**Background**
Owners of flats and small houses want floors swept, vacuumed and damp-mopped daily while they are out. We need a robot vacuum cleaner with lidar for this market: a mid-priced product, where cost matters in every piece but must not show. We make household appliances. We have moulding shops for plastics and rubber, presses, wire forming, machining, painting, a toolroom and assembly lines, and the usual suppliers of motors, electronics, cells, castings, textiles and packaging.

**Goals**
- 60,000 a year.
- Vacuum and damp-mop in one run, with 400 ml of dust and 300 ml of water on board.
- Suction of 2,700 Pa at the fan.
- Run 1.5 hours on a charge at a mean draw of 30 W, and recharge within 6 hours.
- Travel at 0.25 m/s or more.
- Climb door sills of 18 mm, and stop short of stairs.
- Notice a touch of 5 N anywhere on the front half, and a knock on anything that stands above the body.
- The owner empties it, and clears hair from the main brush, without tools.

**Constraints**
- Pass under furniture 110 mm above the floor.
- Turn on the spot within a 380 mm circle, loose bristles aside.
- No more than 3.5 kg without water and dust.
- 14.4 V battery system, as in our other cordless cleaners.
- It must fit our existing dock, which it enters nose first: 19 V, 1 A, with two upward contacts 102 mm apart, 69 mm behind the nose's stop. They touch at 11.6 mm above the floor.
- Indoor use, among dust, hair and spilt water.
- Noise below 70 dB(A).
- Laser class 1.

The designer's answer:

**What the floor asks for**

I allow 2.9 kg dry and 0.4 kg of dust and water: 3.3 kg, or 32 N. Carpet drag of 15% and about 2 N from a wet mop make 7 N of thrust, or 0.12 N m at each 70 mm wheel. The hard cases are an 18 mm sill, a full load at the rear, and a knock at speed.

**A round body, shared out in plan**

The body has to turn on the spot, so its outline must stay inside the 380 mm circle. A square front that reaches as far ahead of the axle as to each side, with its corners on that circle, could be only 2 × 190/√2 = 269 mm wide. A round one keeps the whole width, so I take a round body of 335 mm with the axle on its diameter.

The 160 mm roller lies between the wheels, the cassette fills the rear, and the fan sits at the right rear. The battery, main board and caster are ahead. A side brush at the front right reaches 85 mm from its axis, 53 mm past the body, for skirting boards. The lidar looks out at 85 mm above the floor, just over the 80 mm top.

**Keeping the nose down**

The water sits about 131 mm behind the axle and the dust about 80 mm; with 0.3 and 0.1 kg that makes 118 mm. I reckon the dry centre of mass is 21 mm ahead of it. Full, it moves to (2.9 × 21 − 0.4 × 118)/3.3 = 4 mm ahead, so the caster stays down. That needs 0.3 kg of steel in the nose; without it the centre would fall about 8 mm behind the axle. The weight is seven stamped 3 mm plates, so one simple die makes it from strip.

**Wheels that reach down**

A motor on the wheel's own axis, even sunk in its hub, would reach in to 88 mm from the middle, and the roller's tunnel already runs out to 103 mm. So each motor lies on the pivot of a swinging arm, 60 mm ahead of the axle. The wheel can drop 30 mm.

The 3 W motor gives 5.7 mN m at 5,000 rpm. Through 57.8 to 1, at 73% efficiency, that is 0.24 N m at the wheel against 0.12 needed. At 4,700 rpm the robot does 0.3 m/s.

On a sill the caster's fork slides up on a ramp of 48°. With 4.8 N on the caster and friction of 0.2, that takes 4.8 × tan 59° = 8 N. As the nose rises the tail, or the mop, touches the floor, and only the arm springs then load the tyres, with 7 N each. The pivot is ahead of the axle, so thrust digs the tyre in: 7/(1 − 0.6 × 30/60) = 10 N, and 12 N of grip from both. A pivot behind the axle would leave about 6.5 N, which is too little.

The gears are acetal against nylon. At a peak of 0.5 N m the last pinion's teeth see 26.6 N/(4.4 × 0.8 × 0.3) = 25 MPa, where moist nylon yields at about 40; the running 0.12 N m gives only 6 MPa. Two 688 ball bearings carry each wheel in a case of glass-filled nylon.

**A roller that floats**

A roller fixed to the chassis would either miss hard floors or bog down in pile. I hang it in a deck that pivots 52 mm ahead, so that it can sink 1.4 mm and rise 6 mm. Its 10 W motor gives 11 mN m; through 7.1 to 1 and two meshes that is 0.064 N m at 1,200 rpm, against an estimated 0.04 needed.

Dirt goes through a 56 × 12 mm mouth and a silicone bellows into the cassette. Air leaves through the filter to a bought, splash-proof brushless blower on rubber grommets. The body itself is the exhaust plenum, with foam behind both grilles.

**Feeling a knock**

A bumper that only slides back would not notice a hit on its flank. Mine floats on six spigots in wide slots: it goes back 4 mm, or rocks 1.1° and trips the switch on that side. Two leaves of 0.3 × 8 mm spring steel, each about 0.3 N/mm, push it out. At 0.3 m/s the 4 mm is used up in 13 ms, so a rubber strip takes the rest.

The lidar's cover would otherwise take the robot's whole push under a low shelf. It slides back 1.3 mm against a light spring and trips its own switch.

**One cassette for dust and water**

Separate drawers would need a second wall and a gap, about 3 mm along 119 mm of the chamber's rear and 48 mm high. That is 17 ml of a tank with only about 20 ml to spare. So one body holds both rooms and the pump. It is smoked polycarbonate, which shows the levels, and its walls are welded to its floor in one plane.

The pump gives 3 ml/min, so 300 ml lasts 100 minutes. A gutter with branches of equal length feeds four drip holes. The mop plate floats on four hooks, under two springs.

**Sixty thousand sets of mouldings**

This volume pays for steel moulds, so most of the made pieces are injection moulded. ABS serves for the skin, chassis and deck, with walls mostly of 2 to 2.5 mm, and acetal for the cassette's catch and the caster's fork. Side openings such as the grilles and the lidar's slot cost slides in the mould. Shaped silicone and rubber parts are pressed, and flat seals and flaps are die-cut. Springs are coiled or stamped. Motors, blower, class 1 lidar, pump, battery, switches and sensors are bought.

**Power and leads**

Four 18650 cells give 14.4 V and 3.5 Ah. They bear the 7 A peak for which the supply is laid out, behind an 8 A fuse. One flat board ahead of the roller takes nearly all leads in sockets along its edges. It is to be lacquered after soldering, with the sockets masked, which isn't in the model yet. Sockets share a plug only where the pin-out is the same. The leads to the wheels and the roller's motor have slack for their swing. The charger works without the processor, so a flat pack can wake.

**Building it and getting back in**

The caster and the wheel modules go into the chassis first, then the deck from below. Sensors, nose weight, fan, lidar and main board follow from above. The top closes on eight screws from below, and the bumper hooks over it and is held by a lower ring on six. Battery, side brush and mop come last.

The owner pulls out the cassette, mop, roller guard, roller and caster by hand. The side brush needs a screwdriver. A worn wheel gearbox means taking off bumper and top, and on the right the fan too, which I accept for a repair shop.

**Check against the brief**

- Height: met, 98.6 mm of 110.
- Turning circle of 380 mm: met, 340 mm over the rubbing strip and about 342 mm over the side brush's arms.
- Mass: met, 2.9 of 3.5 kg by estimate; to be weighed.
- Dust: met. The chamber is 92 × 115 × 45 mm, about 480 ml, and about 430 ml without the filter and the gap behind it, against 400.
- Water: met, about 320 ml by estimate against 300, with little margin.
- Suction: met as the blower's rating at 14.4 V, but at the pack's lowest 12 V it sinks to about 2,700 × (12/14.4)² = 1,900 Pa. To hold it, the blower needs a winding that reaches full speed at 12 V; what reaches the floor is to be tested.
- Run: met at 30 W, 14.4 × 3.5/30 = 1.68 h, which covers a tenth of the capacity, be it lost to age or left in the pack; once more than that is gone, the run falls short. Whether an aged pack must still last 1.5 h is to be asked of the buyer; if so, it needs larger cells. Cells of 3.2 Ah cost less, but their 14.4 × 3.2/30 = 1.54 h would take a new pack that is fully emptied. The fan alone draws 22 W at full power, so a run at full suction is shorter.
- Recharge: 3.5 Ah at 0.8 A is 4.4 h. If the taper halves the mean current over the last fifth, it adds 0.9 h: 5.3 h of the 6, met by estimate.
- Speed: met, 0.3 m/s against 0.25.
- Sills: to be tested. 12 N of grip against 8 N is thin, and the tail or mop rubs. The wheels must then hook their 2 mm lugs over the edge, since friction alone would have to be tan 61° = 1.8. If they slip, the tyres need deeper lugs or a larger diameter.
- Stairs: to be tested. The nose sensors look 22 mm ahead of the caster's foot, which asks for 0.3²/(2 × 0.022) = 2 m/s² of braking, and more with any delay. Nothing looks down at the rear, so the robot may back only over floor that it has just crossed.
- Touch of 5 N, and knocks on the lidar's cover from ahead: to be tested. Knocks on it from behind or square from the side: not met, since it slides only back; it must give, and trip a switch, in those directions too.
- Emptying and hair without tools: met.
- Dock: met, with pads of about 15 × 16 mm over its contacts: 102 mm apart, 170 − 101 = 69 mm behind the nose and 11.6 mm up. The contacts stay on them even when the bumper is pushed in by its 4 mm.
- 14.4 V and laser class: met by the bought pack and lidar.
- Noise: to be tested.
- Both jobs in one run: met, the water lasts 100 minutes against a run of 90.
- Dust and hair: to be tested.
- Spilt water: not met; nothing keeps sucked-up water from the filter and the blower, which blows into the body where the main board sits. The main board is therefore to be lacquered and the blower is of a splash-proof make; how much water still gets through, and whether they bear it, is to be tested. To meet the need, the dust chamber must get a water trap, or a sensor that stops the fan.
- Tooling for 60,000 a year, and cost: not costed.

The weakest spot is the caster's load with a full cassette: 32 × 4/125 = 1.0 N. With the centre of mass about 45 mm up, the nose lifts at 9.8 × 4/45 = 0.9 m/s². The controller therefore starts the drive at no more than 0.4 m/s², which leaves the caster about half of that load, and stops it as gently when it backs. From 0.3 m/s such a stop takes 0.3²/(2 × 0.4) = 0.11 m, which must also lie on floor that the robot has just crossed. With the dry centre only 0.4 × 118/2.9 = 16 mm ahead, not 21, the nose would lift even at rest, so the caster's load is to be weighed, and more steel put in the nose if it is short.

design.py (build123d, millimetres) builds the pieces and their assembly, and ends with product, the parts list, where each made piece names the folder of its shop programs. Its other words: bodies: what moves as one, the first standing still; joins: how the copies of a body hold; joints: a tree, each at 0 in the pose drawn; after: joints that move first; holds_by: the pair that keeps a setting, or hand, or load; lifted: off the floor for this move; stops: copies that meet at the end of a range; couples: gears, screws, belts and cables; followers: pushed along until they touch; rolls: how it runs on the floor; springs: their two ends; cables: drawn only; order: each copy with the way it comes from, and how far; show: about six seconds of the product at work; comes_out: pulls right out; along: threaded on before the wire is fixed; slings: cloth or cord fast to two bodies; limbs: a latch, tab or flap that bends as part of its piece; yearly: how many are made in a year; spec: the ratings, loads, sizes and flows of such a product; turn: leaves its place by turning; drives: what moves each axis; tools: tool points with their payload. Part 1 of 4:

FILE: design.py
"""X forward, y to its left, z up; the origin is on the floor under its middle."""
import math

from build123d import *


SIDES = (1, -1)  # left, right


def polar(radius, angle, centre=(0, 0)):
    return centre[0] + radius * math.cos(math.radians(angle)), centre[1] + radius * math.sin(math.radians(angle))


def both(*spots):
    """Each spot on the left, then on the right."""
    return [(x, side * y) for x, y in spots for side in SIDES]


def slope(angle):
    return math.tan(math.radians(angle))


# Mouldings
WALL, THIN_WALL, DRAFT, LEAD_IN = 2.5, 2.2, 0.6, 0.4
SHUT_OFF = 3  # lean of the edges along which a mould's halves shut on each other
COVE, THIN_COVE, RIB_COVE = 1.2, 0.8, 0.5  # radii of inside corners, about half the wall; the last at the foot of a rib
LARGE, SMALL = 2.9, 2.2  # thread-forming screws
PILOT = {LARGE: 2.3, SMALL: 1.75}
CLEAR = {LARGE: 3.2, SMALL: 2.5}
BOSS = {LARGE: 6.0, SMALL: 4.6}

# Body
BODY_R, LEAN, RIM_FILLET = 167.5, 1.2, 3.5
SKIRT_Z, TOP_Z = 19.5, 80.0
PANEL_D, GROOVE_R = 312, 160.5
DECK_TOP = TOP_Z - WALL
DECK_Z = DECK_TOP - WALL
TURN_IN_X, TURN_IN_R = -11, 10  # the wall turns inward behind the bumper's ends
BIN_HALF, BIN_Z, BIN_SEAM, BIN_TOP = 131, 19, 29.5, 71.3
NOTCH_ANGLE, NOTCH_W, NOTCH_H, BAND_Y, BAND_TOP, BAND_DEPTH = 218.5, 14, 3, 108, 27, 0.6  # on the cassette's face: nail notch at the top, sunk band at the foot
GRILLE_FROM, GRILLE_STEP, GRILLE_COLUMNS, GRILLE_BLIND = 234.3, 1.35, 18, 2
GRILLE_TOP, GRILLE_PITCH, GRILLE_ROWS = 65.7, 7.4, 11
DIAMOND_LARGE, DIAMOND_SMALL, DIAMOND_ASPECT, DIMPLE = 5.2, 3.6, 0.85, 0.7
TURRET = (28, 0)
TURRET_D, TURRET_BORE, TURRET_HOLE = 76, 70.4, 79
SLOT_Z0, SLOT_Z1, SLOT_R, TURRET_EDGE, TURRET_TOP = 81.3, 89.5, 1.5, 97.6, 98.6
LEG_ANGLE, LEG_W = 120, 4.4  # one leg ahead, and one at this angle on each side
KEYS, KEY_PITCH = (99, 0), 20
PAD_L, PAD_W, PAD_R = 20, 44, 7
BUMPER_END, BUMPER_Z = -5, 22.5
WINDOW_L, WINDOW_H, WINDOW_Z, WINDOW_ANGLES = 70, 21, 54.6, (-65.5, 0)
STRIP_END, STRIP_Z0, STRIP_Z1, STRIP_PROUD, STRIP_SHIFT = 15, 23, 32, 1.0, 1.3
SIDE_BRUSH, BRUSH_ANGLE, BRUSH_ARMS, BRUSH_REACH = (98, -93), -3, 3, 85
BRUSH_ARM = ((8, 17.5), (22, 12.5), (36, 6.2))  # middle line: radius, height
TUFT = ((31, 8.4, 3.2, 2.0), (37, 5.7, 3.6, 2.4), (46, 2.8, 5, 2.2), (58, 1.2, 8.5, 1.7), (72, 0.8, 13, 1.3), (BRUSH_REACH, 0.7, 17, 1.1))  # radius, height, width, thickness

# Fixings of the skin
PANEL_SCREWS, PANEL_CUP_Z = both((122, 80), (10, 146), (-97, 117)), 71.5
KEY_BOARD_SCREWS, KEY_BOARD_Z, PAD_FLANGE_Z = both((KEYS[0], 29)), 71, DECK_TOP - 1.2
SHELL_SCREWS, TOWER_Z = both((133, 42), (76, 76), (-29, 152)) + [(-98, 103), (-40, -69)], 48

# The turret's cap gives to a knock and trips a switch
KNOCK = 1.3
FOOT_R, FOOT_ANGLES, FOOT_Z, FOOT_W, FOOT_T, FOOT_SPIGOT_D = 44.5, (0, 135, -135), 72.5, 8.6, 2, 4.2
FEET = [polar(FOOT_R, angle) for angle in FOOT_ANGLES]
RING_R = TURRET_D / 2 + 0.15
KNOCK_SPRING_D, KNOCK_WIRE, KNOCK_SPRING_L = 4, 0.4, 12
KNOCK_SWITCH, KNOCK_SWITCH_Z = (-20.5, -0.3), 61

# Bumper's guide. It floats on the ledge: a hit on the nose pushes it straight back, and one on a flank rocks it about a spigot of the other side.
BUMP, BUMP_YAW = 4, 1.1
FRONT = (-BUMP, 0)  # centre of the walls behind the bumper
FRONT_R, FRONT_TOP, LEDGE_R, CORNER_R, STOP_R, STOP_HALF = 158.5, 44, 162.3, 162.8, 165.0, 93
GUIDE, GUIDE_RADII, GUIDE_ANGLES = (-2 * BUMP, 0), (156, 156, 156, 156, 154, 154), (20, -20, 35, -35, 82, -82)
GUIDES = [polar(radius, angle, GUIDE) for radius, angle in zip(GUIDE_RADII, GUIDE_ANGLES)]
ROCKER = GUIDES[2]  # it rocks about this spigot or its twin
BUMP_ROCK = ROCKER[1] * slope(BUMP_YAW)  # how far its middle then goes back
GUIDE_PLAY = ((0, BUMP, 0.8, 0.8), (0, BUMP, 1.2, 0), (1.6, BUMP + 1.2, 2.4, 2.4))  # of each pair in its slots: forward, back, inward, outward
SPIGOT_D, BRACKET_TOP, BRACKET_SPREAD, END_RIB_T = 4.6, 36, 25, 1.4
NOSE_X = FRONT_R - BUMP
LEAF_T, LEAF_W, LEAF_Z, LEAF_SCREW_Y, LEAF_ROOT, LEAF_BEND_Y, LEAF_ARM, LEAF_ANGLE, LEAF_BEND_R = 0.3, 8, 38, 7, 2, 14, 32, 7, 2
BUMP_SWITCH, BUMP_SWITCH_Z = (122.6, 64), 32

# Chassis
FLOOR_Z, LEDGE_Z, TUB, TUB_R = 12, 25, (-10, 0), 136
FLOOR_TOP, LEDGE_TOP = FLOOR_Z + WALL, LEDGE_Z + WALL
HUMP_Z = 50
TUNNEL = (-27.7, 42.5, -96.5, 103)  # rooms under the hump: x0, x1, y0, y1
ARM_ROOM = (30, 67.5, -62, 62)
BATTERY_WELL = (70, 110, -35.5, 35.5)
ROOF_END_Y = 36
COVER_SCREWS, COVER_T, COVER_CUP_Z = both((53, 77), (80, 46)), 2, 15
COVER_EDGE = ((47.5, 53), (41, 53), (41, 84), (62, 84), (87, 53), (87, 40), (112, 40))
CHARGE_PADS, CHARGE_L, CHARGE_W, CHARGE_T, CHARGE_TAB, CHARGE_BEND_R = both((101, 51)), 18, 16, 0.4, 5, 0.4
CLIFFS = [(x, side * y, side * turn) for x, y, turn in ((147, 33, 193), (85.5, 116, 0)) for side in SIDES]  # the nose pair looks down 22 ahead of the caster's foot
CLIFF_W, CLIFF_L, CLIFF_Z, SENSOR_EAR = 7, 16, 32, 9
SENSOR_R, WALL_SENSOR_ANGLE, SENSOR_Z = 151, -59, 54
DOCK_SENSOR, WALL_SENSOR = (SENSOR_R, 0), polar(SENSOR_R, WALL_SENSOR_ANGLE)
DOCK_WINDOW_Z = 63
SPEAKER, SPEAKER_D, SPEAKER_Z = (96, 86), 28, 30
WEIGHT_PLATES, WEIGHT_T, WEIGHT_SCREWS = 7, 3, both((120, 34))  # 0.3 kg in the nose, which keeps the caster down when the cassette is full
WEIGHT_EDGE = ((113.2, 43), (126.5, 43), (126.5, 26), (143.5, 26), (143.5, 6), (126.5, 6))
BIN_SWITCH, BIN_SWITCH_Z = (-22.4, -30), 56.7
BATTERY_PLUG, BATTERY_LEAD_Y, PLUG_W, PLUG_L, PLUG_HOLE_L = (55.5, 47.5), 20, 6.9, 9.9, 13.4
LOOM_FORKS, FORK_Z = {"pump": (27, 30), "cassette": (28, -31.5), "fan": (11, -77)}, 56
POGO_Y, POGO_Z, POGO_W, POGO_H = 74, 56, 12, 6
BOARD_Z, BOARD_T = 56.5, 1.6
BOARD_OUTLINE = [(62, -66), (116, -66), (127, -55), (127, 55), (116, 66), (62, 66), (62, 34), (67.5, 28), (67.5, -28), (62, -34)]
BOARD_SCREWS = both((66, 60), (121, 48)) + [(100, 0)]
KEY_BOARD_L, KEY_BOARD_W, KEY_SWITCH_H = 24, 66, 5.1
LOOM_Z, LOOM_BEND_R = 72.3, 6.2
SERIES = {  # of headers: pitch, length beyond the pins, width, height with the plug, amperes a pin
    "JST PH": (2, 3.9, 4.5, 8, 2), "JST XH": (2.5, 4.9, 5.75, 9.8, 3), "JST ZH": (1.5, 3, 3.5, 5.6, 1), "Molex PicoBlade": (1.25, 3, 3.2, 5.6, 1),
}
# The other sockets are JST PH. Two sockets take the same plug only where they have the same pin-out.
OWN_SERIES = {"battery": "JST XH", "roller": "JST XH", "pump": "JST ZH", "side brush": "JST ZH", "charge": "JST ZH", "keys": "JST ZH", "speaker": "Molex PicoBlade"}
SOCKETS = {  # on the main board: x, y, turn, ways
    "battery": (96.2, 61.2, 0, 7), "charge": (122.7, 11, 90, 4), "keys": (72, -16, 90, 5), "lidar": (72, 16, 90, 5), "fan": (66, -48, 90, 4),
    "left wheel": (78, 61.5, 0, 6), "right wheel": (78, -61.5, 0, 6), "roller": (66.3, 48, 90, 2), "side brush": (99, -55, 0, 3), "pump": (66, 39, 90, 2),
    "left drop": (111.4, 55.4, 0, 2), "right drop": (103, -61.5, 0, 2), "left bump": (123, 40, 90, 2), "right bump": (123, -40, 90, 2), "cassette": (66, -38.5, 90, 2),
    "left cliff": (111.4, 61.5, 0, 3), "right cliff": (111.4, -61.5, 0, 3), "left nose cliff": (123, 30, 90, 3), "right nose cliff": (123, -30, 90, 3),
    "wall": (92.6, -61.5, 0, 3), "dock": (123, -11, 90, 3), "speaker": (103.8, 54.6, 0, 2), "turret": (72.2, -36, 90, 2),
}


def series(socket):
    return OWN_SERIES.get(socket, "JST PH")


# Gears: module, teeth of the pinion, teeth of the wheel
WHEEL_STAGES = ((0.5, 12, 48), (0.7, 12, 48), (0.8, 13, 47))  # 57.8 to 1: 0.3 m/s at 4700 rpm
ROLLER_STAGES = ((0.6, 14, 48), (0.8, 15, 31))  # 7.1 to 1: 1200 rpm at the roller
PRESSURE_ANGLE, SHIFT, BACKLASH = 20, 0.3, 0.18
PIN_D, PIN_L = 2, 14
PIN_SEAT, PIN_EYE = PIN_D - 0.015, PIN_D + 0.04  # pressed in the case, and shut in by its lid
SEAT_688, SEAT_6801, SEAT_FLATS = 15.91, 20.91, 16  # across the crush flats that grip a bearing; a shoulder and its shaft shut it in
END_PLAY, THRUST_D, SHAFT_FLAT = 0.15, 4.2, 0.4


def shafts(stages):
    """Distance of each shaft from the motor's."""
    return [sum(m * (a + b) / 2 for m, a, b in stages[:k]) for k in range(len(stages) + 1)]


# Wheel modules
WHEEL_D, WHEEL_W, TRACK, RIM_D, LUGS = 70, 18, 232, 60, 24
AXLE_Z = WHEEL_D / 2
WHEEL_SHAFTS = shafts(WHEEL_STAGES)
ARM_L, ARM_RISE, ARM_DROP = WHEEL_SHAFTS[-1], 5, 29.5  # the swing lowers the wheel by 30
PIVOT_X, PIVOT_Z = polar(ARM_L, -ARM_RISE, (0, AXLE_Z))
CASE_Y = (TRACK + WHEEL_W) / 2 + 0.8
CASE_WALL, CASE_DEPTH, LID_T = 1.6, 11.5, 2
CASE_CIRCLES = ((0, 14.3), (WHEEL_SHAFTS[2], 19.8), (ARM_L, 21.9))
CASE_EARS = ((12, 17.6), polar(23.2, 40, (ARM_L, 0)), polar(23.2, -25, (ARM_L, 0)))
SLEEVE_D, SLEEVE_L, JOURNAL_D, BEARINGS_Z = 28.6, 24, 8, (-3.4, -9.4)
TRUNNION_D, PIVOT_PLAY, HOUSING_SPIGOT_D = 6, 0.2, 4.4  # the arm swings on the far end of its sleeve and on its lid's trunnion, 39 apart
LEVER_W, LEVER_T, LEVER_R, PEG_D = 8, 3, 36, 4
STUB_FLATS, STUB_END = 6, -13.4
WELL = (-37.3, 76.3, 105.5, 141.8)
CRADLE_X, CRADLE_Y = 42, 122.5
HOUSING_LOW, HOUSING_HIGH, HOUSING_STEP_X, HOOD_R = 48, AXLE_Z + CASE_CIRCLES[-1][1] + THIN_WALL, 44, 36.5
HOUSING_SCREWS = ((-44, 110), (-10, 148), (80.5, 100))
SPRING_Y, SPRING_D, SPRING_WIRE, ANCHOR_X = 133.3, 7.5, 0.8, -24
PEG_X, PEG_Z = polar(LEVER_R, 90 - ARM_RISE, (PIVOT_X, PIVOT_Z))
SPRING_L = PEG_X - ANCHOR_X + PEG_D  # inside its hooks, which go round the far sides of the posts
DROP_SWITCH, DROP_SWITCH_Z = (57, 116), 52.5
MOTOR_370 = dict(d=24.4, length=30.8, nose=6.4, shaft=2, reach=6.2, screw=3, pitch=17)
MOTOR_385 = dict(d=27.7, length=38, nose=10, shaft=2.3, reach=15, screw=2.5, pitch=16)

# Microswitch, 19.8 x 6.4 subminiature with holes 9.5 apart
SWITCH_PITCH, SWITCH_T, SWITCH_HINGE, SWITCH_FREE, SWITCH_LEVER = 9.5, 6.4, (-8, 7.8), 14, 20
DROP_PRESSED, BIN_PRESSED = 6, 4.5

# Brush deck
ROLLER_X, ROLLER_Z, ROLLER_R, ROLLER_HALF, CORE_D, SLEEVE_T, VANE_L, TWIST = 10, 19.3, 19.25, 80, 20, 3, 77.5, 70
VANE_T, BRISTLE_W, BACKING_W, BACKING_T, BACKING_R = 1.4, 2.4, 4.6, 0.9, 10.9  # a strip brush's backing lies in a T-slot of the rubber sleeve
DECK_R, DECK_LIP_Z, DECK_LEFT, DECK_RIGHT = 20.5, 4.8, 81, -87
DECK_PIVOT_X, DECK_ARM_Y, DECK_ARM_H, DECK_PIN_D, DECK_REST_X = 62, 58, 8.6, 5, 43
DECK_SAG, DECK_FLOAT = 1.5, 6.6  # degrees: from where its bristles just touch, the deck's weight presses them 1.3 and the vanes 1.1 onto the floor; it can rise by 6
DECK_EAR, LATCH_Y, LATCH_X, BAR_Y, BLOCK_W, SQUARE, SQUARE_L = 24.5, 48, 25.5, 27, 12, 6, 7.4
CLIP_W, CLIP_T, CLIP_TOP, CLIP_BARB, KEEPER_X, KEEPER_Z, KEEPER_BAR = 12, 1.7, 27, 1.2, -20.2, 10, 3
MOUTH_W, MOUTH_H, MOUTH_Z, SPIGOT_T, SPIGOT_X, BEAD_L, BEAD_H = 56, 12, 32.5, 1.6, -17, 1.6, 0.9
DUCT_T, DUCT_END, DUCT_FOLDS, DUCT_FLANGE = 1.2, -30.3, (3.4, 5), 4.3  # the folds unroll to 19, and the deck's float takes 15
ROLLER_SHAFTS, ROLLER_MOTOR_ANGLE = shafts(ROLLER_STAGES), 108
ROLLER_GEARS = [polar(ROLLER_SHAFTS[-1] - s, ROLLER_MOTOR_ANGLE) for s in ROLLER_SHAFTS]  # motor, idler, output
DRIVE_RADII, DRIVE_DEPTH = (13, 17.5, 15.8), 15.7
DRIVE_EARS = [polar(17, ROLLER_MOTOR_ANGLE + turn, polar(29, ROLLER_MOTOR_ANGLE)) for turn in (90, -90)] + [polar(17.3, 25)]

# Side brush drive, caster, lidar and fan
SIDE_MOTOR_Y, SIDE_EARS, SIDE_EAR_Z, HUB_TOP = 24, ((14, 11), (-15, 3), (4, 41)), 36, 22
CASTER, TRAIL, CASTER_D, CASTER_W, FORK_R, FORK_TOP, CASTER_ROOF, STEM_D, STEM_BOSS_Z = (132, 0), 7, 20, 14, 18.5, 27, 28, 5, 42
LIDAR_Z, LIDAR_EARS, LIDAR_MOTOR, BELT_Z, BELT_D, PULLEY_DS, HEAD_D = 63, both((-32, 24), (30, 26)), (0, -50), 68, 1.5, (54.5, 12.5), 66
CASTER_GRIP, CASTER_AXLE_D, AXLE_SEAT_D, AXLE_THROAT = 20, 3, 3.2, 2.7
JAW_T, JAW_SLOT_W, JAW_SLOT_TOP = 1, 1.2, 14
FAN, FAN_D, FAN_Z, FAN_H, FAN_INLET, FAN_OUTLET_ANGLE = (-74.5, -98), 65, 48, 15, 28, 260  # it blows into the body, which is the plenum of both grilles
FAN_EAR_R, FAN_EAR_ANGLES, FAN_WEB_Z, FAN_POST_Z, FAN_SCREW_Z = 38.5, (18, 135, 312), 47, 50, 54.6
FAN_EARS = [polar(FAN_EAR_R, angle, FAN) for angle in FAN_EAR_ANGLES]
PORT_W, PORT_H, PORT_Z, FLANGE_W, FAN_DUCT_EARS = 32, 15, 36.5, 48, ((22.5, 4), (-22.5, 4))
FOAM_T, FOAM_SET = 3, 2
GRILLE_FOAM_L, GRILLE_FOAM_H, GRILLE_FOAM_R, GRILLE_FOAM_ANGLE = 64, 48, 160.6, 246.5  # coarse open-cell foam, pinched between ledge and shell; the seals are of closed-cell foam
PORT_SEAL_L, PORT_SEAL_H, FAN_SEAL_D, FELT_D, FELT_BORE = PORT_W + 6.4, PORT_H + 6.4, FAN_INLET + 8, 16, 9
MOUTH_SEAL = (2.6, 5.8)  # its inner and outer edges, from the mouth; squeezed by a third, it takes 25 N
LIP_W, LIP_T, LIP_ANGLE, LIP_X, LIP_Z = 12.5, 0.5, 15, -5, 3.8  # a thin blade that trails on the floor; x and z of its root
FLAP_W, FLAP_H, FLAP_RISE, FLAP_T = MOUTH_W + 4, MOUTH_H + 10, 3, 0.5

# Cassette and mop
BIN_FRONT, BIN_SHOULDER, BIN_LEFT, BIN_RIGHT, BIN_TAPER, BIN_WALL = -32, -111, 90, -53, 5, 2
BIN_FLOOR = BIN_Z + BIN_WALL
PORT_Y = (BIN_RIGHT - FAN[1] - (BIN_FRONT - FAN[0]) * slope(BIN_TAPER)) * math.cos(math.radians(BIN_TAPER))  # from the fan's axis to the cassette's side
DUST_REAR, DUST_LEFT, PUMP_REAR = -126, 60, -82
FILTER_L, FILTER_T, FILTER_GAP, LID_RIM_Z = 64, 10, 6, BIN_TOP - BIN_WALL - FOAM_T
LID_SEAL = ((-2.3, 3.7), (-5.3, 1))  # its outer and inner edges: distance from the dust chamber's wall, corner radius
CATCH_X, CATCH_L, CATCH_W, CATCH_Z, CATCH_TOP, CATCH_TRAVEL, CATCH_RIB_Y = -156, 9.6, 26, 52, 69.5, 3.5, 10
CATCH_SCREW = (CATCH_X + CATCH_L + 5.5, 0)
GRIP, GRIP_Z = (-158, -145, -22, 22), 27  # recess for the fingers, under the thumb's ledge
SKIRT_T, SKIRT_COVE, TANK_R, DIRECTOR_H, DIRECTOR_FLANK = 1.6, 0.6, 164.1, 0.4, 30
LID_AXIS_X, LID_AXIS_Z, LUG_Y, LUG_W, LID_PIN_D, LID_PIN_L, LID_OPEN = -129.5, 69.6, 36, 10, 3, 2, 120
LID_PIN_FLATS = 2.8  # across the flats, by which the pins click into their seats while the lid stands upright
HASP_W, HASP_T, HASP_CATCH, HASP_FOOT, HASP_FLEX, NUB_W, NUB_H = 16, 1.1, 56.5, 53.2, 5.5, 7, 1
FILTER_KEY, FILTER_NUB = 2.5, 0.4
FILLER_D, FILLER_ANGLE = 12, 214
FILLER = polar(148, FILLER_ANGLE)
PUMP, NOZZLE, TUBE_D, BUSH_W = (-51, 73), (-76, 76.5), 2.6, 5
SUCTION_Y, SUCTION_Z = PUMP[1] - 3.5, BIN_FLOOR + BUSH_W / 2
MOP_FRONT, MOP_HALF, MOP_CENTRE, MOP_R, CLOTH_T = -42, 88, (-25, 0), 103, 3.2
MOP_HOOKS, MOP_SAG, MOP_RISE, HOOK_LEDGE_Z = both((-49, 45), (-105, 38)), 0.8, 1.5, 13.5  # the plate floats on its hooks, which fit one way only
MOP_Z, MOP_T = CLOTH_T, 2
MOP_SPRINGS, MOP_SPRING_D, MOP_WIRE, MOP_SPRING_GRIP, MOP_SEAT_Z = both((-86, 50)), 8, 0.5, 0.2, 16.5  # they and the plate's weight press the cloth on the floor with 3.3 N
GUTTER_W, GUTTER_STEP, GUTTER_Z, GUTTER_DEPTH, COVER_PLATE_T, DRIP_PITCH, DRIP_D = 2.4, 7, 6.2, 1.5, 1.4, 44, 1


# Sketches
def disc(d, at=(0, 0)):
    with BuildSketch() as sketch:
        with Locations(at):
            Circle(d / 2)
    return sketch.sketch


def rect(x0, x1, y0, y1, radius=0, grow=0):
    with BuildSketch() as sketch:
        with Locations(((x0 + x1) / 2, (y0 + y1) / 2)):
            size = abs(x1 - x0) + 2 * grow, abs(y1 - y0) + 2 * grow
            RectangleRounded(*size, radius) if radius else Rectangle(*size)
    return sketch.sketch


def centred(length, width, at=(0, 0), radius=0):
    return rect(at[0] - length / 2, at[0] + length / 2, at[1] - width / 2, at[1] + width / 2, radius)


def outline(*corners, radius=0):
    anticlockwise = sum(a[0] * b[1] - a[1] * b[0] for a, b in zip(corners, corners[1:] + corners[:1])) > 0
    with BuildSketch() as sketch:
        Polygon(*(corners if anticlockwise else corners[::-1]), align=None)
        if radius:
            fillet(sketch.vertices(), radius)
    return sketch.sketch


def belt_line(circles, grow=0):
    """The outline that a belt takes round circles (x, radius) on the x axis."""
    circles = [(x, r + grow) for x, r in circles]
    runs = []
    for (x0, r0), (x1, r1) in zip(circles, circles[1:]):
        angle = 90 + math.degrees(math.asin((r1 - r0) / (x1 - x0)))
        runs.append((polar(r0, angle, (x0, 0)), polar(r1, angle, (x1, 0))))
    flip = lambda p: (p[0], -p[1])
    with BuildSketch() as sketch:
        with BuildLine():
            for a, b in runs:
                Line(a, b), Line(flip(a), flip(b))
            for (_, a), (b, _), (_, r) in zip(runs, runs[1:], circles[1:]):
                RadiusArc(a, b, r), RadiusArc(flip(b), flip(a), r)
            ThreePointArc(runs[0][0], (circles[0][0] - circles[0][1], 0), flip(runs[0][0]))
            ThreePointArc(runs[-1][1], (circles[-1][0] + circles[-1][1], 0), flip(runs[-1][1]))
        make_face()
    return sketch.sketch


def crush_seat(across):
    with BuildSketch() as sketch:
        RegularPolygon(across / 2, SEAT_FLATS, major_radius=False)
    return sketch.sketch


def flatted(d):
    """A motor's shaft with its flat."""
    return disc(d) & rect(-d, d / 2 - SHAFT_FLAT, -d, d)


def slot(a, b, d):
    return Pos(*a) * Rot(0, 0, math.degrees(math.atan2(b[1] - a[1], b[0] - a[0]))) * belt_line(((0, d / 2), (math.dist(a, b), d / 2)))


def teeth(stage, wheel):
    """Involute outline of a stage's pinion, with a tooth on +x, or of its wheel, with a gap on -x."""
    module, count, shift = stage[0], stage[2 if wheel else 1], -SHIFT if wheel else SHIFT
    alpha = math.radians(PRESSURE_ANGLE)
    pitch = module * count / 2
    base, root, tip = pitch * math.cos(alpha), pitch + module * (shift - 1.25), pitch + module * (shift + 1)
    involute = lambda angle: math.tan(angle) - angle
    half = lambda r: math.degrees((math.pi / 2 + 2 * shift * math.tan(alpha) - BACKLASH / 2) / count + involute(alpha) - involute(math.acos(min(base / r, 1))))
    foot = base if base > root + 0.1 * module else root
    radii = (foot, 0.6 * foot + 0.4 * tip, tip)
    with BuildLine() as tooth:
        for way in SIDES:
            ThreePointArc(*(polar(r, way * half(r)) for r in radii))
            if foot > root:
                Line(polar(root, way * half(foot)), polar(foot, way * half(foot)))
        Line(polar(tip, -half(tip)), polar(tip, half(tip)))
        Line(polar(root, half(foot)), polar(root, 360 / count - half(foot)))
    ring = Wire([edge.rotate(Axis.Z, 360 / count * k + (180 + 180 / count) * wheel) for k in range(count) for edge in tooth.edges()])
    return Face(ring)


# Features
def drafted(sketch, z0, z1, draft=DRAFT, on=Plane.XY):
    """The sketch extruded from z0 to z1 of a plane. It has its size at z0, and narrows by the draft."""
    bodies = []
    for face in sketch.faces():
        body = Solid.extrude(face, (0, 0, z1 - z0))
        if draft:
            flanks = [f for f in body.faces() if abs(f.normal_at().Z) < 0.5]
            body = body.draft(flanks, Plane.XY, draft if z1 > z0 else -draft)
        bodies.append(on.location * Pos(0, 0, z0) * body)
    return bodies[0] if len(bodies) == 1 else Part(bodies)


def turned(*profile, at=(0, 0)):
    """A profile (radius, z) revolved about an upright axis."""
    return Pos(*at) * Solid.revolve((Plane.XZ * outline(*profile)).face(), 360, Axis.Z)


def pad(sketch, z0, z1, draft=DRAFT, on=Plane.XY):
    add(drafted(sketch, z0, z1, draft, on))


def pocket(sketch, z0, z1, draft=DRAFT, on=Plane.XY):
    add(drafted(sketch, z0, z1, draft, on), mode=Mode.SUBTRACT)


def sharp_edges(body, hollow):
    """The edges in which two faces meet at an angle: the hollow ones, or the proud ones."""
    seen, found = {}, ShapeList()
    for face in body.faces():
        for edge in face.edges().filter_by(lambda e: e.length):
            normal = face.normal_at(edge @ 0.5)
            if edge in seen and normal.cross(seen[edge]).dot(edge % 0.5) * (-1 if hollow else 1) > 0.3:
                found.append(edge)
            seen[edge] = normal
    return found


def coved(body, radius):
    """The body with its inside corners rounded."""
    return body.fillet(radius, sharp_edges(body, True))


def eased(body, radius, foot):
    """The body with its outside edges rounded, but for those at the height of its foot. Taken away, it leaves a coved room."""
    return body.fillet(radius, [edge for edge in sharp_edges(body, False) if abs(edge.center().Z - foot) > 0.01])


def footed(body, z, radius):
    """What stands of a wall or boss above a level face at the height z, with a cove round its foot."""
    ground = drafted(disc(4 * BODY_R), 0, z, 0)
    return coved(ground + body, radius) - ground


def remove(*bodies):
    add(list(bodies), mode=Mode.SUBTRACT)


def bosses(spots, d, root, tip, draft=1.0):
    """Round bosses that are d across at their tips."""
    with Locations(*spots):
        pad(disc(d), tip, root, -draft)


def holes(spots, d, z0, z1, draft=0):
    with Locations(*spots):
        pocket(disc(d), z0, z1, draft)


def pilots(spots, screw, mouth, floor):
    """Cored holes for thread-forming screws, which narrow from the mouth."""
    holes(spots, PILOT[screw] + 0.1, mouth, floor, DRAFT)


def lead_in(spots, d, mouth, inward):
    """Chamfers at the mouths of bores; inward is 1 where the bore runs up from its mouth."""
    holes(spots, d + 2 * LEAD_IN, mouth, mouth + inward * LEAD_IN, 45)


def energy_directors(corners, z, height=DIRECTOR_H):
    """Ridges along a line of corners, at which an ultrasonic weld begins. They are drawn as moulded, sunk in the piece that they melt into."""
    half = height * slope(DIRECTOR_FLANK)
    ridge = outline((-half, z), (half, z), (0, z + height))
    for a, b in zip(corners, corners[1:]):
        add(Pos(*a) * Rot(0, 0, math.degrees(math.atan2(b[1] - a[1], b[0] - a[0]))) * drafted(ridge, -0.2, math.dist(a, b) + 0.2, 0, ALONG_X))


def moved(place, spots):
    """Where spots of a placed piece lie in plan."""
    return [tuple((place * Pos(*spot)).position)[:2] for spot in spots]


ALONG_X = Plane.YZ  # sketch in (y, z), extruded along x
ALONG_Y = Plane(origin=(0, 0, 0), x_dir=(-1, 0, 0), z_dir=(0, 1, 0))  # sketch in (-x, z), extruded along y
ORIGIN = [(0, 0)]


# The skin
def skin_r(z):
    return BODY_R - (z - SKIRT_Z) * slope(LEAN)


def drum(inset, z0=BIN_Z - 1, z1=TOP_Z + 1):
    """The leaning side of the body, inset by so much."""
    return turned((0, z0), (skin_r(z0) - inset, z0), (skin_r(z1) - inset, z1), (0, z1))


def pad_plan(grow=0):
    return centred(PAD_L + 2 * grow, PAD_W + 2 * grow, radius=PAD_R + grow)


def make_top_panel():
    with BuildPart() as panel:
        pad(disc(PANEL_D), DECK_TOP, TOP_Z, 2)
        fillet(panel.edges().sort_by(Axis.Z)[-1], 1.2)
        holes([TURRET], TURRET_HOLE, DECK_TOP, TOP_Z, -2)
        with Locations(KEYS):
            pocket(pad_plan(0.2), DECK_TOP, TOP_Z, -1)
        bosses(PANEL_SCREWS, BOSS[SMALL], DECK_TOP, PANEL_CUP_Z)
        pilots(PANEL_SCREWS, SMALL, PANEL_CUP_Z, DECK_TOP)
    return panel.part


def shell_body(inset, top, rounded=0):
    """The shell's rear half, which shows, and its smaller front half behind the bumper."""
    rear = (disc(2 * (BODY_R - inset)) & rect(-2 * BODY_R, TURN_IN_X - inset, -2 * BODY_R, 2 * BODY_R)).face()
    rear = drafted(rear.fillet_2d(TURN_IN_R - inset, rear.vertices().group_by(Axis.X)[-1]), SKIRT_Z, top, LEAN)
    if rounded:
        rear = rear.fillet(rounded, rear.edges().group_by(Axis.Z)[-1])
    return rear + drafted(disc(2 * (FRONT_R - inset), FRONT), SKIRT_Z, top - rounded / 2, LEAN)


def shell_notches():
    """Openings that run out at the foot of the wall: the cassette's, and behind the bumper those for chassis, bumper ribs, wheel housings and sensors."""
    far = BODY_R + 40
    cassette = drafted(rect(-far, -80, -BIN_HALF - 0.9, BIN_HALF + 0.9), SKIRT_Z - 1, BIN_TOP + 0.3)
    plans = [(rect(-2.3, far, -far, far), FRONT_TOP + 0.3), (rect(140, far, -11.5, 11.5), DOCK_WINDOW_Z)]
    for side in SIDES:
        plans += [(rect(47.5, 93.5, side * 110, side * far), DOCK_WINDOW_Z), (rect(3, 23, side * 152, side * far), PANEL_CUP_Z)]
    return [cassette] + [drafted(plan, top, SKIRT_Z - 1, -SHUT_OFF) for plan, top in plans]


def grille_pins(side):
    """Staggered diamonds that shrink toward the front, drawn out sideways. The rearmost columns and the lowest row are dimples."""
    pins = []
    for column in range(GRILLE_COLUMNS):
        fade = max(0, 2 * column / (GRILLE_COLUMNS - 1) - 1)
        for row in range(1 - column % 2, GRILLE_ROWS, 2):
            blind = column < GRILLE_BLIND or row == GRILLE_ROWS - 1
            w = DIAMOND_SMALL if blind else DIAMOND_LARGE + (DIAMOND_SMALL - DIAMOND_LARGE) * fade
            h, z = w * DIAMOND_ASPECT, GRILLE_TOP - row * GRILLE_PITCH / 2
            out = Vector(polar(1, -side * (GRILLE_FROM + column * GRILLE_STEP)))
            face = Plane(out * skin_r(z) + Vector(0, 0, z), x_dir=(0, 0, 1), z_dir=out)
            way, depth = Vector(0, 1 / out.Y, 0), DIMPLE if blind else WALL + 0.5
            diamond = face * outline((h / 2, 0), (0, w / 2), (-h / 2, 0), (0, -w / 2)).face()
            pins.append(Solid.extrude(diamond.translate(way * -depth), way * (depth + 1)))
    return pins


def feet_plan(grow=0):
    """The cap's feet, about the turret's axis."""
    return Sketch() + [slot(polar(RING_R - 1, angle), polar(FOOT_R + 1, angle), FOOT_W + 2 * grow) for angle in FOOT_ANGLES]


def turret_seats(grow=0):
    """The sunk seats in which the feet slide, and the trough of the cap's spring."""
    trough = rect(-RING_R - KNOCK_SPRING_L, -RING_R, -KNOCK_SPRING_D / 2 - 0.2, KNOCK_SPRING_D / 2 + 0.2, grow=grow)
    return Pos(*TURRET) * (feet_plan(KNOCK + 0.3 + grow) + trough)


def turret_opening():
    return drafted(disc(TURRET_HOLE + 0.2, TURRET), FOOT_Z - 3, TOP_Z + 2, -SHUT_OFF)


def make_upper_shell():
    feet = moved(Pos(*TURRET), FEET)
    with BuildPart() as shell:
        add(shell_body(0, TOP_Z, RIM_FILLET))
        remove(eased(shell_body(WALL, DECK_Z), COVE, SKIRT_Z), turned((0, DECK_TOP), (GROOVE_R - 1, DECK_TOP), (GROOVE_R + 0.3, TOP_Z + 1), (0, TOP_Z + 1)))
        remove(*shell_notches())
        # Seats of the turret's cap, with spigots that guide its feet
        pad(turret_seats(2), DECK_Z, FOOT_Z - 2)
        bosses(feet, BOSS[SMALL], FOOT_Z - 2, FOOT_Z - 5.5)
        remove(turret_opening())
        pocket(turret_seats(), FOOT_Z, TOP_Z + 2, -DRAFT)
        bosses(feet, FOOT_SPIGOT_D, FOOT_Z, FOOT_Z + FOOT_T + 0.2, 0)
        pilots(feet, SMALL, FOOT_Z + FOOT_T + 0.2, FOOT_Z - 5.5)
        # Seat and window of the key pad, bosses of the key board
        with Locations(KEYS):
            pocket(pad_plan(2.2), DECK_TOP - 1, DECK_TOP, 0)
            pocket(pad_plan(-1), DECK_Z, DECK_TOP, 0)
        bosses(KEY_BOARD_SCREWS, BOSS[SMALL], DECK_Z, KEY_BOARD_Z)
        pilots(KEY_BOARD_SCREWS, SMALL, KEY_BOARD_Z, DECK_TOP - 1)
        # Cups for the panel's bosses, and cored posts down to the chassis
        bosses(PANEL_SCREWS, 9.4, DECK_Z, PANEL_CUP_Z - 2)
        holes(PANEL_SCREWS, BOSS[SMALL] + 0.4, PANEL_CUP_Z, DECK_TOP, -1)
        holes(PANEL_SCREWS, CLEAR[SMALL], PANEL_CUP_Z - 2, PANEL_CUP_Z)
        bosses(SHELL_SCREWS, 6.6, DECK_Z, TOWER_Z)
        holes(SHELL_SCREWS, 3.4, TOWER_Z + 11, DECK_TOP, -1)
        pilots(SHELL_SCREWS, LARGE, TOWER_Z, TOWER_Z + 9)
        # Ribs that hold the cassette down, and the keeper of its catch
        with Locations(*both((0, 30)), (0, 75)):
            pad(rect(-135, BIN_FRONT - 4, -0.8, 0.8), DECK_Z, BIN_TOP + 0.3)
        pad(rect(CATCH_X - 2, CATCH_X + 0.22, -10, 10), DECK_Z, BIN_TOP + 0.3)
        remove(*grille_pins(-1), *grille_pins(1))  # the left grille mirrors the right one
    return shell.part


def turret_slots(side):
    """Half of the slot, drawn out sideways: from the front leg to the rear one, and from there to the back."""
    leg, far = -polar(TURRET_D / 2, LEG_ANGLE)[0], TURRET_D / 2 + 5
    front, rear = (rect(a, b, SLOT_Z0 + 0.3, SLOT_Z1 - 0.3, SLOT_R + 0.2) for a, b in ((-far, leg - LEG_W / 2), (leg + LEG_W / 2, far)))
    front = drafted(front, side * LEG_W / 2, side * 2 * far, -DRAFT, ALONG_Y)
    return front.fillet(SLOT_R, front.faces().sort_by(Axis((0, 0, 0), (0, side, 0)))[0].edges()), drafted(rear, 0, side * 2 * far, -DRAFT, ALONG_Y)


def turret_hollow():
    r = TURRET_BORE / 2
    return eased(turned((0, FOOT_Z), (r + 0.15, FOOT_Z), (r - 0.1, TURRET_EDGE - 2), (0, TURRET_TOP - THIN_WALL)), THIN_COVE, FOOT_Z)


def make_turret_cap():
    edge, toe = (TURRET_D / 2 - 0.15, TURRET_EDGE), KNOCK_SWITCH_Z + 0.5
    with BuildPart() as cap:
        with BuildSketch(Plane.XZ) as section:
            with BuildLine():
                Polyline(edge, (RING_R, FOOT_Z), (0, FOOT_Z), (0, TURRET_TOP))
                TangentArc((0, TURRET_TOP), edge, tangent=(1, 0))
            make_face()
            fillet(section.vertices().sort_by(Axis.X)[-2], 1.2)
        revolve(axis=Axis.Z)
        # Slotted feet, and the finger that presses the switch
        pad(feet_plan(), FOOT_Z, FOOT_Z + FOOT_T, 0)
        with Locations(*FEET):
            pocket(slot((0.1, 0), (KNOCK - 0.1, 0), FOOT_SPIGOT_D + 0.2), FOOT_Z, FOOT_Z + FOOT_T, 0)
        finger = rect(0.06 - RING_R, -TURRET_BORE / 2 - 0.2, -2, 2)
        pad(finger, FOOT_Z, toe + 0.7)
        pad(offset(finger, -0.12, mode=Mode.PRIVATE), toe + 0.7, toe, 45)
        remove(turret_hollow(), *turret_slots(1), *turret_slots(-1))
    return cap.part


def make_key_pad():
    keys = both((0, KEY_PITCH / 2))
    with BuildPart() as keypad:
        pad(pad_plan(), DECK_TOP, TOP_Z + 0.1, 2)
        fillet(keypad.edges().group_by(Axis.Z)[-1], 0.6)
        pad(pad_plan(2), PAD_FLANGE_Z, DECK_TOP, 0)  # flange, which the panel squeezes by a sixth
        pocket(pad_plan(-1.6), PAD_FLANGE_Z, TOP_Z - 1.5, 2)
        with Locations(*keys):
            pad(disc(9), TOP_Z + 0.1, TOP_Z + 0.4, 45)
        bosses(keys, 3.4, TOP_Z - 1.5, KEY_BOARD_Z + KEY_SWITCH_H + 0.3)  # plungers
    return keypad.part


def window_plan(grow=0):
    return slot((-(WINDOW_L - WINDOW_H) / 2, WINDOW_Z), ((WINDOW_L - WINDOW_H) / 2, WINDOW_Z), WINDOW_H + 2 * grow)


def window_room(angle, grow=0, reach=5):
    """A window's outline on the skin, swept in and out along the nearest axis."""
    way = Vector(polar(1, 90 * round(angle / 90)))
    skin = (Rot(0, 0, 180) * drum(0)).faces().filter_by(GeomType.CONE)[0]
    patch = Rot(0, 0, angle) * (skin & drafted(window_plan(grow), BODY_R - 15, BODY_R + 1, 0, ALONG_X)).face()
    return Solid.extrude(patch.translate(way * -6), way * (6 + reach))


def bumper_throat():
    """The open middle of the bumper, from the top of its brackets up."""
    return drafted(disc(2 * GROOVE_R), TOP_Z, BRACKET_TOP, SHUT_OFF)


def bumper_gap():
    """The room between the ribs that stiffen its two ends."""
    half = skin_r(BUMPER_Z) - THIN_WALL - 0.3
    return drafted(rect(-BODY_R, BUMPER_END + 10, -half, half), BUMPER_Z, TOP_Z - THIN_WALL, SHUT_OFF)


def make_bumper():
    inside, bottom = TOP_Z - THIN_WALL, LEDGE_TOP + 0.1
    with BuildPart() as bumper:
        with BuildSketch(Plane.XZ) as section:
            add(outline((skin_r(BUMPER_Z), BUMPER_Z), (skin_r(TOP_Z), TOP_Z), (GROOVE_R - 2, TOP_Z), (GROOVE_R - 2, inside), (skin_r(inside) - THIN_WALL, inside), (skin_r(BUMPER_Z) - THIN_WALL, BUMPER_Z)))
            fillet(section.vertices().group_by(Axis.Y)[-1].sort_by(Axis.X)[-1], RIM_FILLET)
            fillet(section.vertices().sort_by_distance((skin_r(inside) - THIN_WALL, inside, 0))[0], RIM_FILLET - THIN_WALL)
        revolve(axis=Axis.Z)
        ends = drafted(rect(BUMPER_END - 2, BUMPER_END + END_RIB_T, -BODY_R, BODY_R), BUMPER_Z, inside, -DRAFT)
        add((ends & drum(THIN_WALL - 0.6)) - bumper_gap())  # a rib inside each end
        pocket(rect(-2 * BODY_R, BUMPER_END, -2 * BODY_R, 2 * BODY_R), BUMPER_Z, TOP_Z, -DRAFT)
        # Two ribs in a V carry each of the bosses that ride on the chassis's ledge
        rib = drafted(rect(1.5, 30, -1.2, 1.2), inside + 0.5, bottom)
        for side in SIDES:
            add([Pos(*spot) * Rot(0, 0, angle + side * BRACKET_SPREAD) * rib & drum(THIN_WALL - 0.6) for spot, angle in zip(GUIDES, GUIDE_ANGLES)])
        remove(bumper_throat())
        roots = [edge for edge in sharp_edges(bumper.part, True) if edge.center().X > 0 and edge.center().Z > BRACKET_TOP + 1]
        fillet(roots, RIB_COVE)
        bosses(GUIDES, 6, BRACKET_TOP, bottom, DRAFT)
        pilots(GUIDES, SMALL, bottom, BRACKET_TOP - 1.5)
        remove(*(window_room(angle) for angle in WINDOW_ANGLES))
    return bumper.part


def make_window(angle):
    seam = Rot(0, 0, 180)
    with BuildPart() as window:
        add(window_room(angle, 2) & seam * drum(THIN_WALL))  # flange
        add(window_room(angle, -0.1) & seam * drum(0))
        remove(seam * drum(THIN_WALL + 1.2))
    return window.part


def behind_strip():
    return drafted(rect(-2 * BODY_R, STRIP_END - 0.2, -2 * BODY_R, 2 * BODY_R), STRIP_Z0, TOP_Z, -SHUT_OFF)


def make_rubbing_strip():
    with BuildPart() as strip:
        pad(disc(2 * (BODY_R + STRIP_PROUD), (STRIP_SHIFT, 0)), STRIP_Z0, STRIP_Z1, LEAN)
        fillet(strip.edges().filter_by(GeomType.CIRCLE), 0.5)
        remove(drum(0), behind_strip())
    return strip.part


def make_bumper_retainer():
    top = BUMPER_Z + THIN_WALL
    with BuildPart() as retainer:
        with BuildSketch(Plane.XY.offset(BUMPER_Z)):
            Circle(skin_r(top) - THIN_WALL - 0.15)
            add(disc(2 * GUIDE_RADII[-1] - SPIGOT_D - 0.2, GUIDE), mode=Mode.SUBTRACT)
            add(rect(-2 * BODY_R, 4, -2 * BODY_R, 2 * BODY_R), mode=Mode.SUBTRACT)
            add(disc(2 * GROOVE_R + 1) & rect(35, 113, -BODY_R, BODY_R), mode=Mode.SUBTRACT)  # clear of the wheel arms
            add(disc(2 * GROOVE_R - 2) & rect(0, BODY_R, -45, 45), mode=Mode.SUBTRACT)  # clear of the caster and the cliff sensors
        extrude(amount=THIN_WALL)
        bosses(GUIDES, SPIGOT_D, top, LEDGE_TOP + 0.1, 0)
        holes(GUIDES, CLEAR[SMALL], BUMPER_Z, LEDGE_TOP + 1, -DRAFT)
    return retainer.part


def make_bumper_spring():
    """A leaf with a flat root on z = 0 and its screw hole at the origin; the arm runs along +x."""
    bend = LEAF_BEND_Y - LEAF_SCREW_Y
    centre = (bend, LEAF_BEND_R + LEAF_T)
    inner, outer = (polar(r, LEAF_ANGLE - 90, centre) for r in (LEAF_BEND_R, LEAF_BEND_R + LEAF_T))
    with BuildPart() as leaf:
        with BuildSketch(Plane.XZ):
            with BuildLine():
                Polyline((bend, LEAF_T), (LEAF_ROOT - LEAF_SCREW_Y, LEAF_T), (LEAF_ROOT - LEAF_SCREW_Y, 0), (bend, 0))
                RadiusArc((bend, 0), outer, -LEAF_BEND_R - LEAF_T)
                Polyline(outer, polar(LEAF_ARM, LEAF_ANGLE, outer), polar(LEAF_ARM, LEAF_ANGLE, inner), inner)
                RadiusArc(inner, (bend, LEAF_T), LEAF_BEND_R)
            make_face()
        extrude(amount=LEAF_W / 2, both=True)
        holes(ORIGIN, CLEAR[SMALL], 0, LEAF_T)
    return leaf.part


def make_bristle_tuft():
    with BuildPart() as tuft:
        for radius, z, width, thickness in TUFT:
            with BuildSketch(Plane.YZ.offset(radius)):
                with Locations((0, z)):
                    RectangleRounded(width, thickness, 0.4 * thickness)
        loft()
    return tuft.part


def make_side_brush():
    with BuildPart() as brush:
        add(turned((0, 13), (8, 13), (11, 16.5), (10.8, HUB_TOP), (0, HUB_TOP)))
        arm = outline(*((-r, z + 2.1) for r, z in BRUSH_ARM), *((-r, z - 2.1) for r, z in BRUSH_ARM[::-1]))
        with PolarLocations(0, BRUSH_ARMS):
            pad(arm, -3, 3, 0, ALONG_Y)
        pocket(disc(18) - disc(12), HUB_TOP, 17, 2)  # coring, square socket and screw seat
        pocket(centred(SQUARE, SQUARE), HUB_TOP, 17, 0)
        holes(ORIGIN, CLEAR[SMALL], 13, 17)
        holes(ORIGIN, 5, 13, 15)
        with PolarLocations(0, BRUSH_ARMS):
            remove(make_bristle_tuft())
    return brush.part


# The cassette: dust chamber, water tank and pump room in one smoked body
FAN_PLACE = Pos(*FAN) * Rot(0, 0, BIN_TAPER)  # +y points at the cassette's port


def right_side(x, grow):
    return x, BIN_RIGHT - (BIN_FRONT - x) * slope(BIN_TAPER) - grow


def bay_plan(grow, front=0, cove=0):
    """The cassette's plan ahead of its round rear wall; cove rounds the corners between its sides and its shoulders."""
    far, x, shoulder = BODY_R + 50, BIN_FRONT + grow + front, BIN_SHOULDER + grow
    left, right = (shoulder, BIN_LEFT + grow), right_side(shoulder, grow)
    plan = outline((x, BIN_LEFT + grow), left, (shoulder, far), (-far, far), (-far, -far), (shoulder, -far), right, right_side(x, grow))
    return plan.face().fillet_2d(cove, [plan.vertices().sort_by_distance(corner)[0] for corner in (left, right)]) if cove else plan


def dust_corners(grow):
    front, rear = BIN_FRONT - BIN_WALL + grow, DUST_REAR - grow
    return (front, DUST_LEFT + grow), (rear, DUST_LEFT + grow), right_side(rear, grow - BIN_WALL), right_side(front, grow - BIN_WALL)


def dust_plan(grow=0, radius=3):
    return outline(*dust_corners(grow), radius=radius)


def rim_inside(grow=0):
    """The inside of the floor's skirt, in which the foot of the round wall goes down to the weld."""
    room = drafted(disc(2 * (skin_r(BIN_SEAM) - SKIRT_T + grow)) & bay_plan(0.3 + grow, cove=THIN_COVE), BIN_SEAM, BIN_FLOOR)
    return room.fillet(SKIRT_COVE + grow, room.edges().group_by(Axis.Z)[0].sort_by(SortBy.LENGTH)[-1:])


def finger_recess(grow=0):
    return eased(drafted(rect(*GRIP, 4 + grow, grow), BIN_Z, GRIP_Z + grow, 2), BIN_WALL / 2 + grow, BIN_Z)


def sunk_bands():  # the left one mirrors the right
    ends = [drafted(rect(-2 * BODY_R, 0, side * (BAND_Y - 0.2), side * 2 * BODY_R), BIN_Z - 1, BAND_TOP, SHUT_OFF) for side in SIDES]
    return [end - drafted(disc(2 * (skin_r(BAND_TOP) - BAND_DEPTH)), BAND_TOP, BIN_Z - 1) for end in ends]


def notch_plan(grow=0):
    return Rot(0, 0, NOTCH_ANGLE) * rect(BODY_R - 6, BODY_R + 5, -NOTCH_W / 2, NOTCH_W / 2, grow=grow)


def tab_plan(width):
    """The filler plug's tab, from the plug to the notch."""
    return slot(FILLER, polar(BODY_R - 6.5, NOTCH_ANGLE), width)


def pump_plan(grow=0):
    return rect(PUMP_REAR, BIN_FRONT - BIN_WALL, DUST_LEFT + BIN_WALL, BIN_LEFT - BIN_WALL, grow=grow)


def catch_plan(grow=0):
    """The catch's pocket, and ahead of it the narrower one of its stop screw."""
    front = CATCH_X + CATCH_L
    return rect(CATCH_X - 0.1, front + 1, -CATCH_W / 2 - 0.2, CATCH_W / 2 + 0.2, grow=grow) + rect(front, CATCH_SCREW[0] + 4.2, -5.4, 5.4, grow=grow)


def lug_plan(grow=0, ahead=0):
    """The pockets in which the lid's lugs swing; their rear edges stop it."""
    back = LID_AXIS_X - (BIN_TOP - LID_AXIS_Z) * slope(LID_OPEN / 2)
    return Sketch() + [rect(back, DUST_REAR - 1.2 + ahead, y - LUG_W / 2 - 0.2, y + LUG_W / 2 + 0.2, grow=grow) for _, y in both((0, LUG_Y))]


def lid_seats():
    """A seat for each pair of the lid's pins, which snap in from above."""
    x, throat = -LID_AXIS_X, LID_PIN_D / 2 - 0.15
    section = disc(LID_PIN_D + 0.15, (x, LID_AXIS_Z)) + outline((x - throat, LID_AXIS_Z), (x + throat, LID_AXIS_Z), (x + throat, BIN_TOP - 0.5), (x + throat + 0.4, BIN_TOP), (x - throat - 0.4, BIN_TOP), (x - throat, BIN_TOP - 0.5))
    return [drafted(section, y - LUG_W / 2 - LID_PIN_L - 0.3, y + LUG_W / 2 + LID_PIN_L + 0.3, 0, ALONG_Y) for _, y in both((0, LUG_Y))]


def front_x(z):
    """The cassette's front face."""
    return BIN_FRONT - (z - BIN_Z) * slope(DRAFT)


def cassette_solid(z0, z1):
    """Its outside; the round wall runs on past the shoulders as two fins."""
    fins = (drum(0) & drafted(rect(-2 * BODY_R, 0, -BIN_HALF, BIN_HALF), BIN_Z, BIN_TOP)) - drafted(disc(2 * (skin_r(BIN_TOP) - 1.2)), BIN_TOP, BIN_Z)
    return ((drafted(bay_plan(0, cove=THIN_COVE), BIN_Z, BIN_TOP) & drum(0)) + fins) & drafted(disc(4 * BODY_R), z0, z1, 0)


def dust_opening():
    return drafted(dust_plan(-3), LID_RIM_Z, BIN_TOP + 1, -DRAFT)


def mouth_plan(grow=0):
    return centred(MOUTH_W + 2 * grow, MOUTH_H + 2 * grow, (0, MOUTH_Z), 3 + grow)


def port_plan(grow=0):
    return centred(PORT_W + 2 * grow, PORT_H + 2 * grow, (0, PORT_Z), 2 + grow)

def cassette_windows():
    """Dirt mouth, contact block's window and fan port, each drawn out through the wall."""
    mouth, contacts = (drafted(plan, BIN_FRONT - BIN_WALL - 2, BIN_FRONT + 40, 0, ALONG_X) for plan in (mouth_plan(), centred(POGO_W, POGO_H, (POGO_Y, POGO_Z))))
    return mouth, contacts, Pos(*moved(FAN_PLACE, [(0, PORT_Y)])[0]) * drafted(port_plan(), BIN_WALL + 2, -120, 0, ALONG_Y)


def filter_key(face, gap=0):
    """The corner that is cut off the filter and fills one of its channels, so that it fits one way only."""
    x, y, leg = FILTER_L / 2, face + FILTER_T, FILTER_KEY - gap
    return outline((x + 1, y + 1), (x - leg - 1, y + 1), (x + 1, y - leg - 1))


def make_cassette_body():
    roof, seat = BIN_TOP - BIN_WALL, CATCH_Z - CATCH_TRAVEL
    face, lug_floor = PORT_Y + FILTER_GAP, 2 * LID_AXIS_Z - BIN_TOP - 0.4
    with BuildPart() as body:
        add(cassette_solid(BIN_FLOOR, BIN_TOP))
        # The three rooms, open below
        tank = drafted(bay_plan(-BIN_WALL) & disc(2 * TANK_R), BIN_FLOOR, roof)
        tank -= [drafted(dust_plan(BIN_WALL - 0.2) + rect(BIN_SHOULDER + 1, 0, -80, 0) + rect(PUMP_REAR - 1.8, 0, 0, 100), BIN_FLOOR, BIN_TOP, -DRAFT), drafted(catch_plan(BIN_WALL) + rect(-BODY_R - 5, CATCH_X, -CATCH_W / 2 - 2.2, CATCH_W / 2 + 2.2), seat - BIN_WALL, BIN_TOP, -DRAFT)]
        tank -= [drafted(disc(FILLER_D + 10, FILLER), roof - 3, BIN_TOP, -DRAFT), drafted(notch_plan(BIN_WALL) + tab_plan(13), roof - NOTCH_H, BIN_TOP, -DRAFT), drafted(lug_plan(LID_PIN_L + 1.6), lug_floor - 1.6, BIN_TOP, -DRAFT)]
        rooms = tank, drafted(dust_plan(), BIN_FLOOR, roof - BIN_WALL), drafted(pump_plan(), BIN_FLOOR, roof)
        remove(*(eased(room, BIN_WALL / 2, BIN_FLOOR) for room in rooms))
        remove(drafted(disc(4 * BODY_R), BIN_FLOOR, BIN_SEAM, 0) - rim_inside(-0.15))
        # Channels for the filter, seat for the lid
        for side in SIDES:
            x = side * (FILTER_L / 2 + 0.1)
            channel = rect(x, x + side * 2.2, PORT_Y + 1.2, face + FILTER_T + 2.3) + rect(x - side * 3, x, face + FILTER_T + 0.1, face + FILTER_T + 2.3) + rect(x - side * 4.6, x - side * 2.4, PORT_Y + 1.2, face - 0.1)
            add(FAN_PLACE * drafted(channel, roof - 1, BIN_FLOOR))
        uprights = sharp_edges(body.part, True).filter_by(lambda edge: edge.length > (roof - BIN_FLOOR) / 2)
        fillet(uprights.filter_by_position(Axis(FAN_PLACE.position, FAN_PLACE.y_axis.direction), PORT_Y + 1, PORT_Y + 3), RIB_COVE)  # their roots on the wall
        add(FAN_PLACE * drafted(filter_key(face, 0.2), roof - 1, BIN_FLOOR))
        remove(dust_opening())
        for side in SIDES:
            nub = outline(*((side * x, z) for x, z in ((FILTER_L / 2 - FILTER_NUB, LID_RIM_Z + 0.05), (FILTER_L / 2 - FILTER_NUB, LID_RIM_Z + 0.5), (FILTER_L / 2 + 0.6, roof - 1), (FILTER_L / 2 + 2.2, roof - 1), (FILTER_L / 2 + 2.2, LID_RIM_Z - 0.5), (FILTER_L / 2 + 0.15, LID_RIM_Z - 0.5), (FILTER_L / 2 + 0.15, LID_RIM_Z + 0.05))))
            add(FAN_PLACE * drafted(nub, face + 4, face + 7, 0, ALONG_Y))  # the filter clicks in under it
        pocket(dust_plan(-0.9), roof, BIN_TOP, 0)
        # Hinge of the lid, and the nub that its hasp springs over
        pocket(lug_plan(), lug_floor, roof, -DRAFT)
        pocket(lug_plan(0.05, 3), roof, BIN_TOP, 0)
        remove(*lid_seats())
        pocket(rect(BIN_FRONT - 4, BIN_FRONT, -HASP_W / 2 - 0.3, HASP_W / 2 + 0.3), roof, BIN_TOP, 0)
        wall = -front_x(HASP_CATCH)
        pad(outline((wall + 1, HASP_CATCH), (wall - NUB_H, HASP_CATCH), (wall - NUB_H, HASP_CATCH + 0.6), (wall + 0.1, HASP_CATCH + 3), (wall + 1, HASP_CATCH + 3)), -NUB_W / 2, NUB_W / 2, 0, ALONG_Y)
        # Pocket of the catch, open to the thumb
        pocket(catch_plan() + rect(-BODY_R - 5, CATCH_X, -10.2, 10.2), seat, BIN_TOP + 1, -DRAFT)
        with Locations(*both((CATCH_X + CATCH_L, CATCH_RIB_Y))):
            pad(rect(0.1, 1.8, -0.8, 0.8), seat, BIN_TOP, 0)  # guide ribs, which take the catch's load over its whole height
        bosses([CATCH_SCREW], BOSS[SMALL], seat, CATCH_Z + 2)
        pilots([CATCH_SCREW], SMALL, CATCH_Z + 2, seat - 1)
        # Sunk filler hole, and the notch in which a nail gets under its plug's tab
        holes([FILLER], FILLER_D + 6.4, roof - 1, BIN_TOP)
        holes([FILLER], FILLER_D, roof - 3, roof)
        pocket(tab_plan(9), BIN_TOP - 1.5, BIN_TOP, 0)
        pocket(notch_plan(), BIN_TOP - NOTCH_H, BIN_TOP, -DRAFT)
        pocket(centred(6, BUSH_W, (PUMP_REAR - 1, SUCTION_Y)), BIN_FLOOR, BIN_FLOOR + BUSH_W)  # seat of the suction tube's bush
        remove(*cassette_windows())
    return body.part


def make_cassette_floor():
    with BuildPart() as floor:
        add(cassette_solid(BIN_Z, BIN_SEAM))
        remove(rim_inside(), *sunk_bands())
        add(footed(finger_recess(BIN_WALL), BIN_FLOOR, BIN_WALL / 2))
        remove(finger_recess())
        # All walls are welded to it in one plane
        half, ring, foot = BIN_WALL / 2, TANK_R + 0.45, DIRECTOR_H * slope(DIRECTOR_FLANK)
        shoulder, (front, rear, right, corner) = BIN_SHOULDER - half, dust_corners(half)
        reach, pump_rear, left = math.sqrt(ring ** 2 - shoulder ** 2), PUMP_REAR - half, BIN_LEFT - half
        energy_directors([(shoulder, reach), (shoulder, left), (front[0], left), corner, right, rear, front], BIN_FLOOR)
        energy_directors([(pump_rear, left), (pump_rear, front[1])], BIN_FLOOR)
        energy_directors([(shoulder, -reach), right_side(shoulder, -half)], BIN_FLOOR)
        add(turned((ring - foot, BIN_FLOOR), (ring + foot, BIN_FLOOR), (ring, BIN_FLOOR + DIRECTOR_H)) & drafted(rect(-2 * BODY_R, shoulder + 0.15, -BODY_R, BODY_R), BIN_Z, BIN_SEAM, 0))
        # A tongue that locates it in the dust chamber for welding; cradle of the pump and its nozzle
        pad((dust_plan(-0.15) - dust_plan(-1.4, 1.75)) & rect(-BODY_R, 0, BIN_RIGHT + 28, BODY_R), BIN_FLOOR, BIN_FLOOR + 1.5, 0)
        with Locations(*((PUMP[0], PUMP[1] + side * 7.75) for side in SIDES)):
            pad(centred(16, 1.5), BIN_FLOOR, BIN_FLOOR + 3, 0)
        bosses([NOZZLE], 5, BIN_FLOOR, BIN_FLOOR + 3)
        holes([NOZZLE], TUBE_D - 0.3, BIN_FLOOR, BIN_FLOOR + 3)  # socket that squeezes the pump's tube
        holes([NOZZLE], 1.5, BIN_Z, BIN_FLOOR)
    return floor.part


def hasp_window():
    return drafted(rect(-NUB_W / 2 - 0.3, NUB_W / 2 + 0.3, HASP_CATCH - 0.05, HASP_CATCH + 3.4), front_x(HASP_CATCH), BIN_FRONT + 40, 0, ALONG_X)
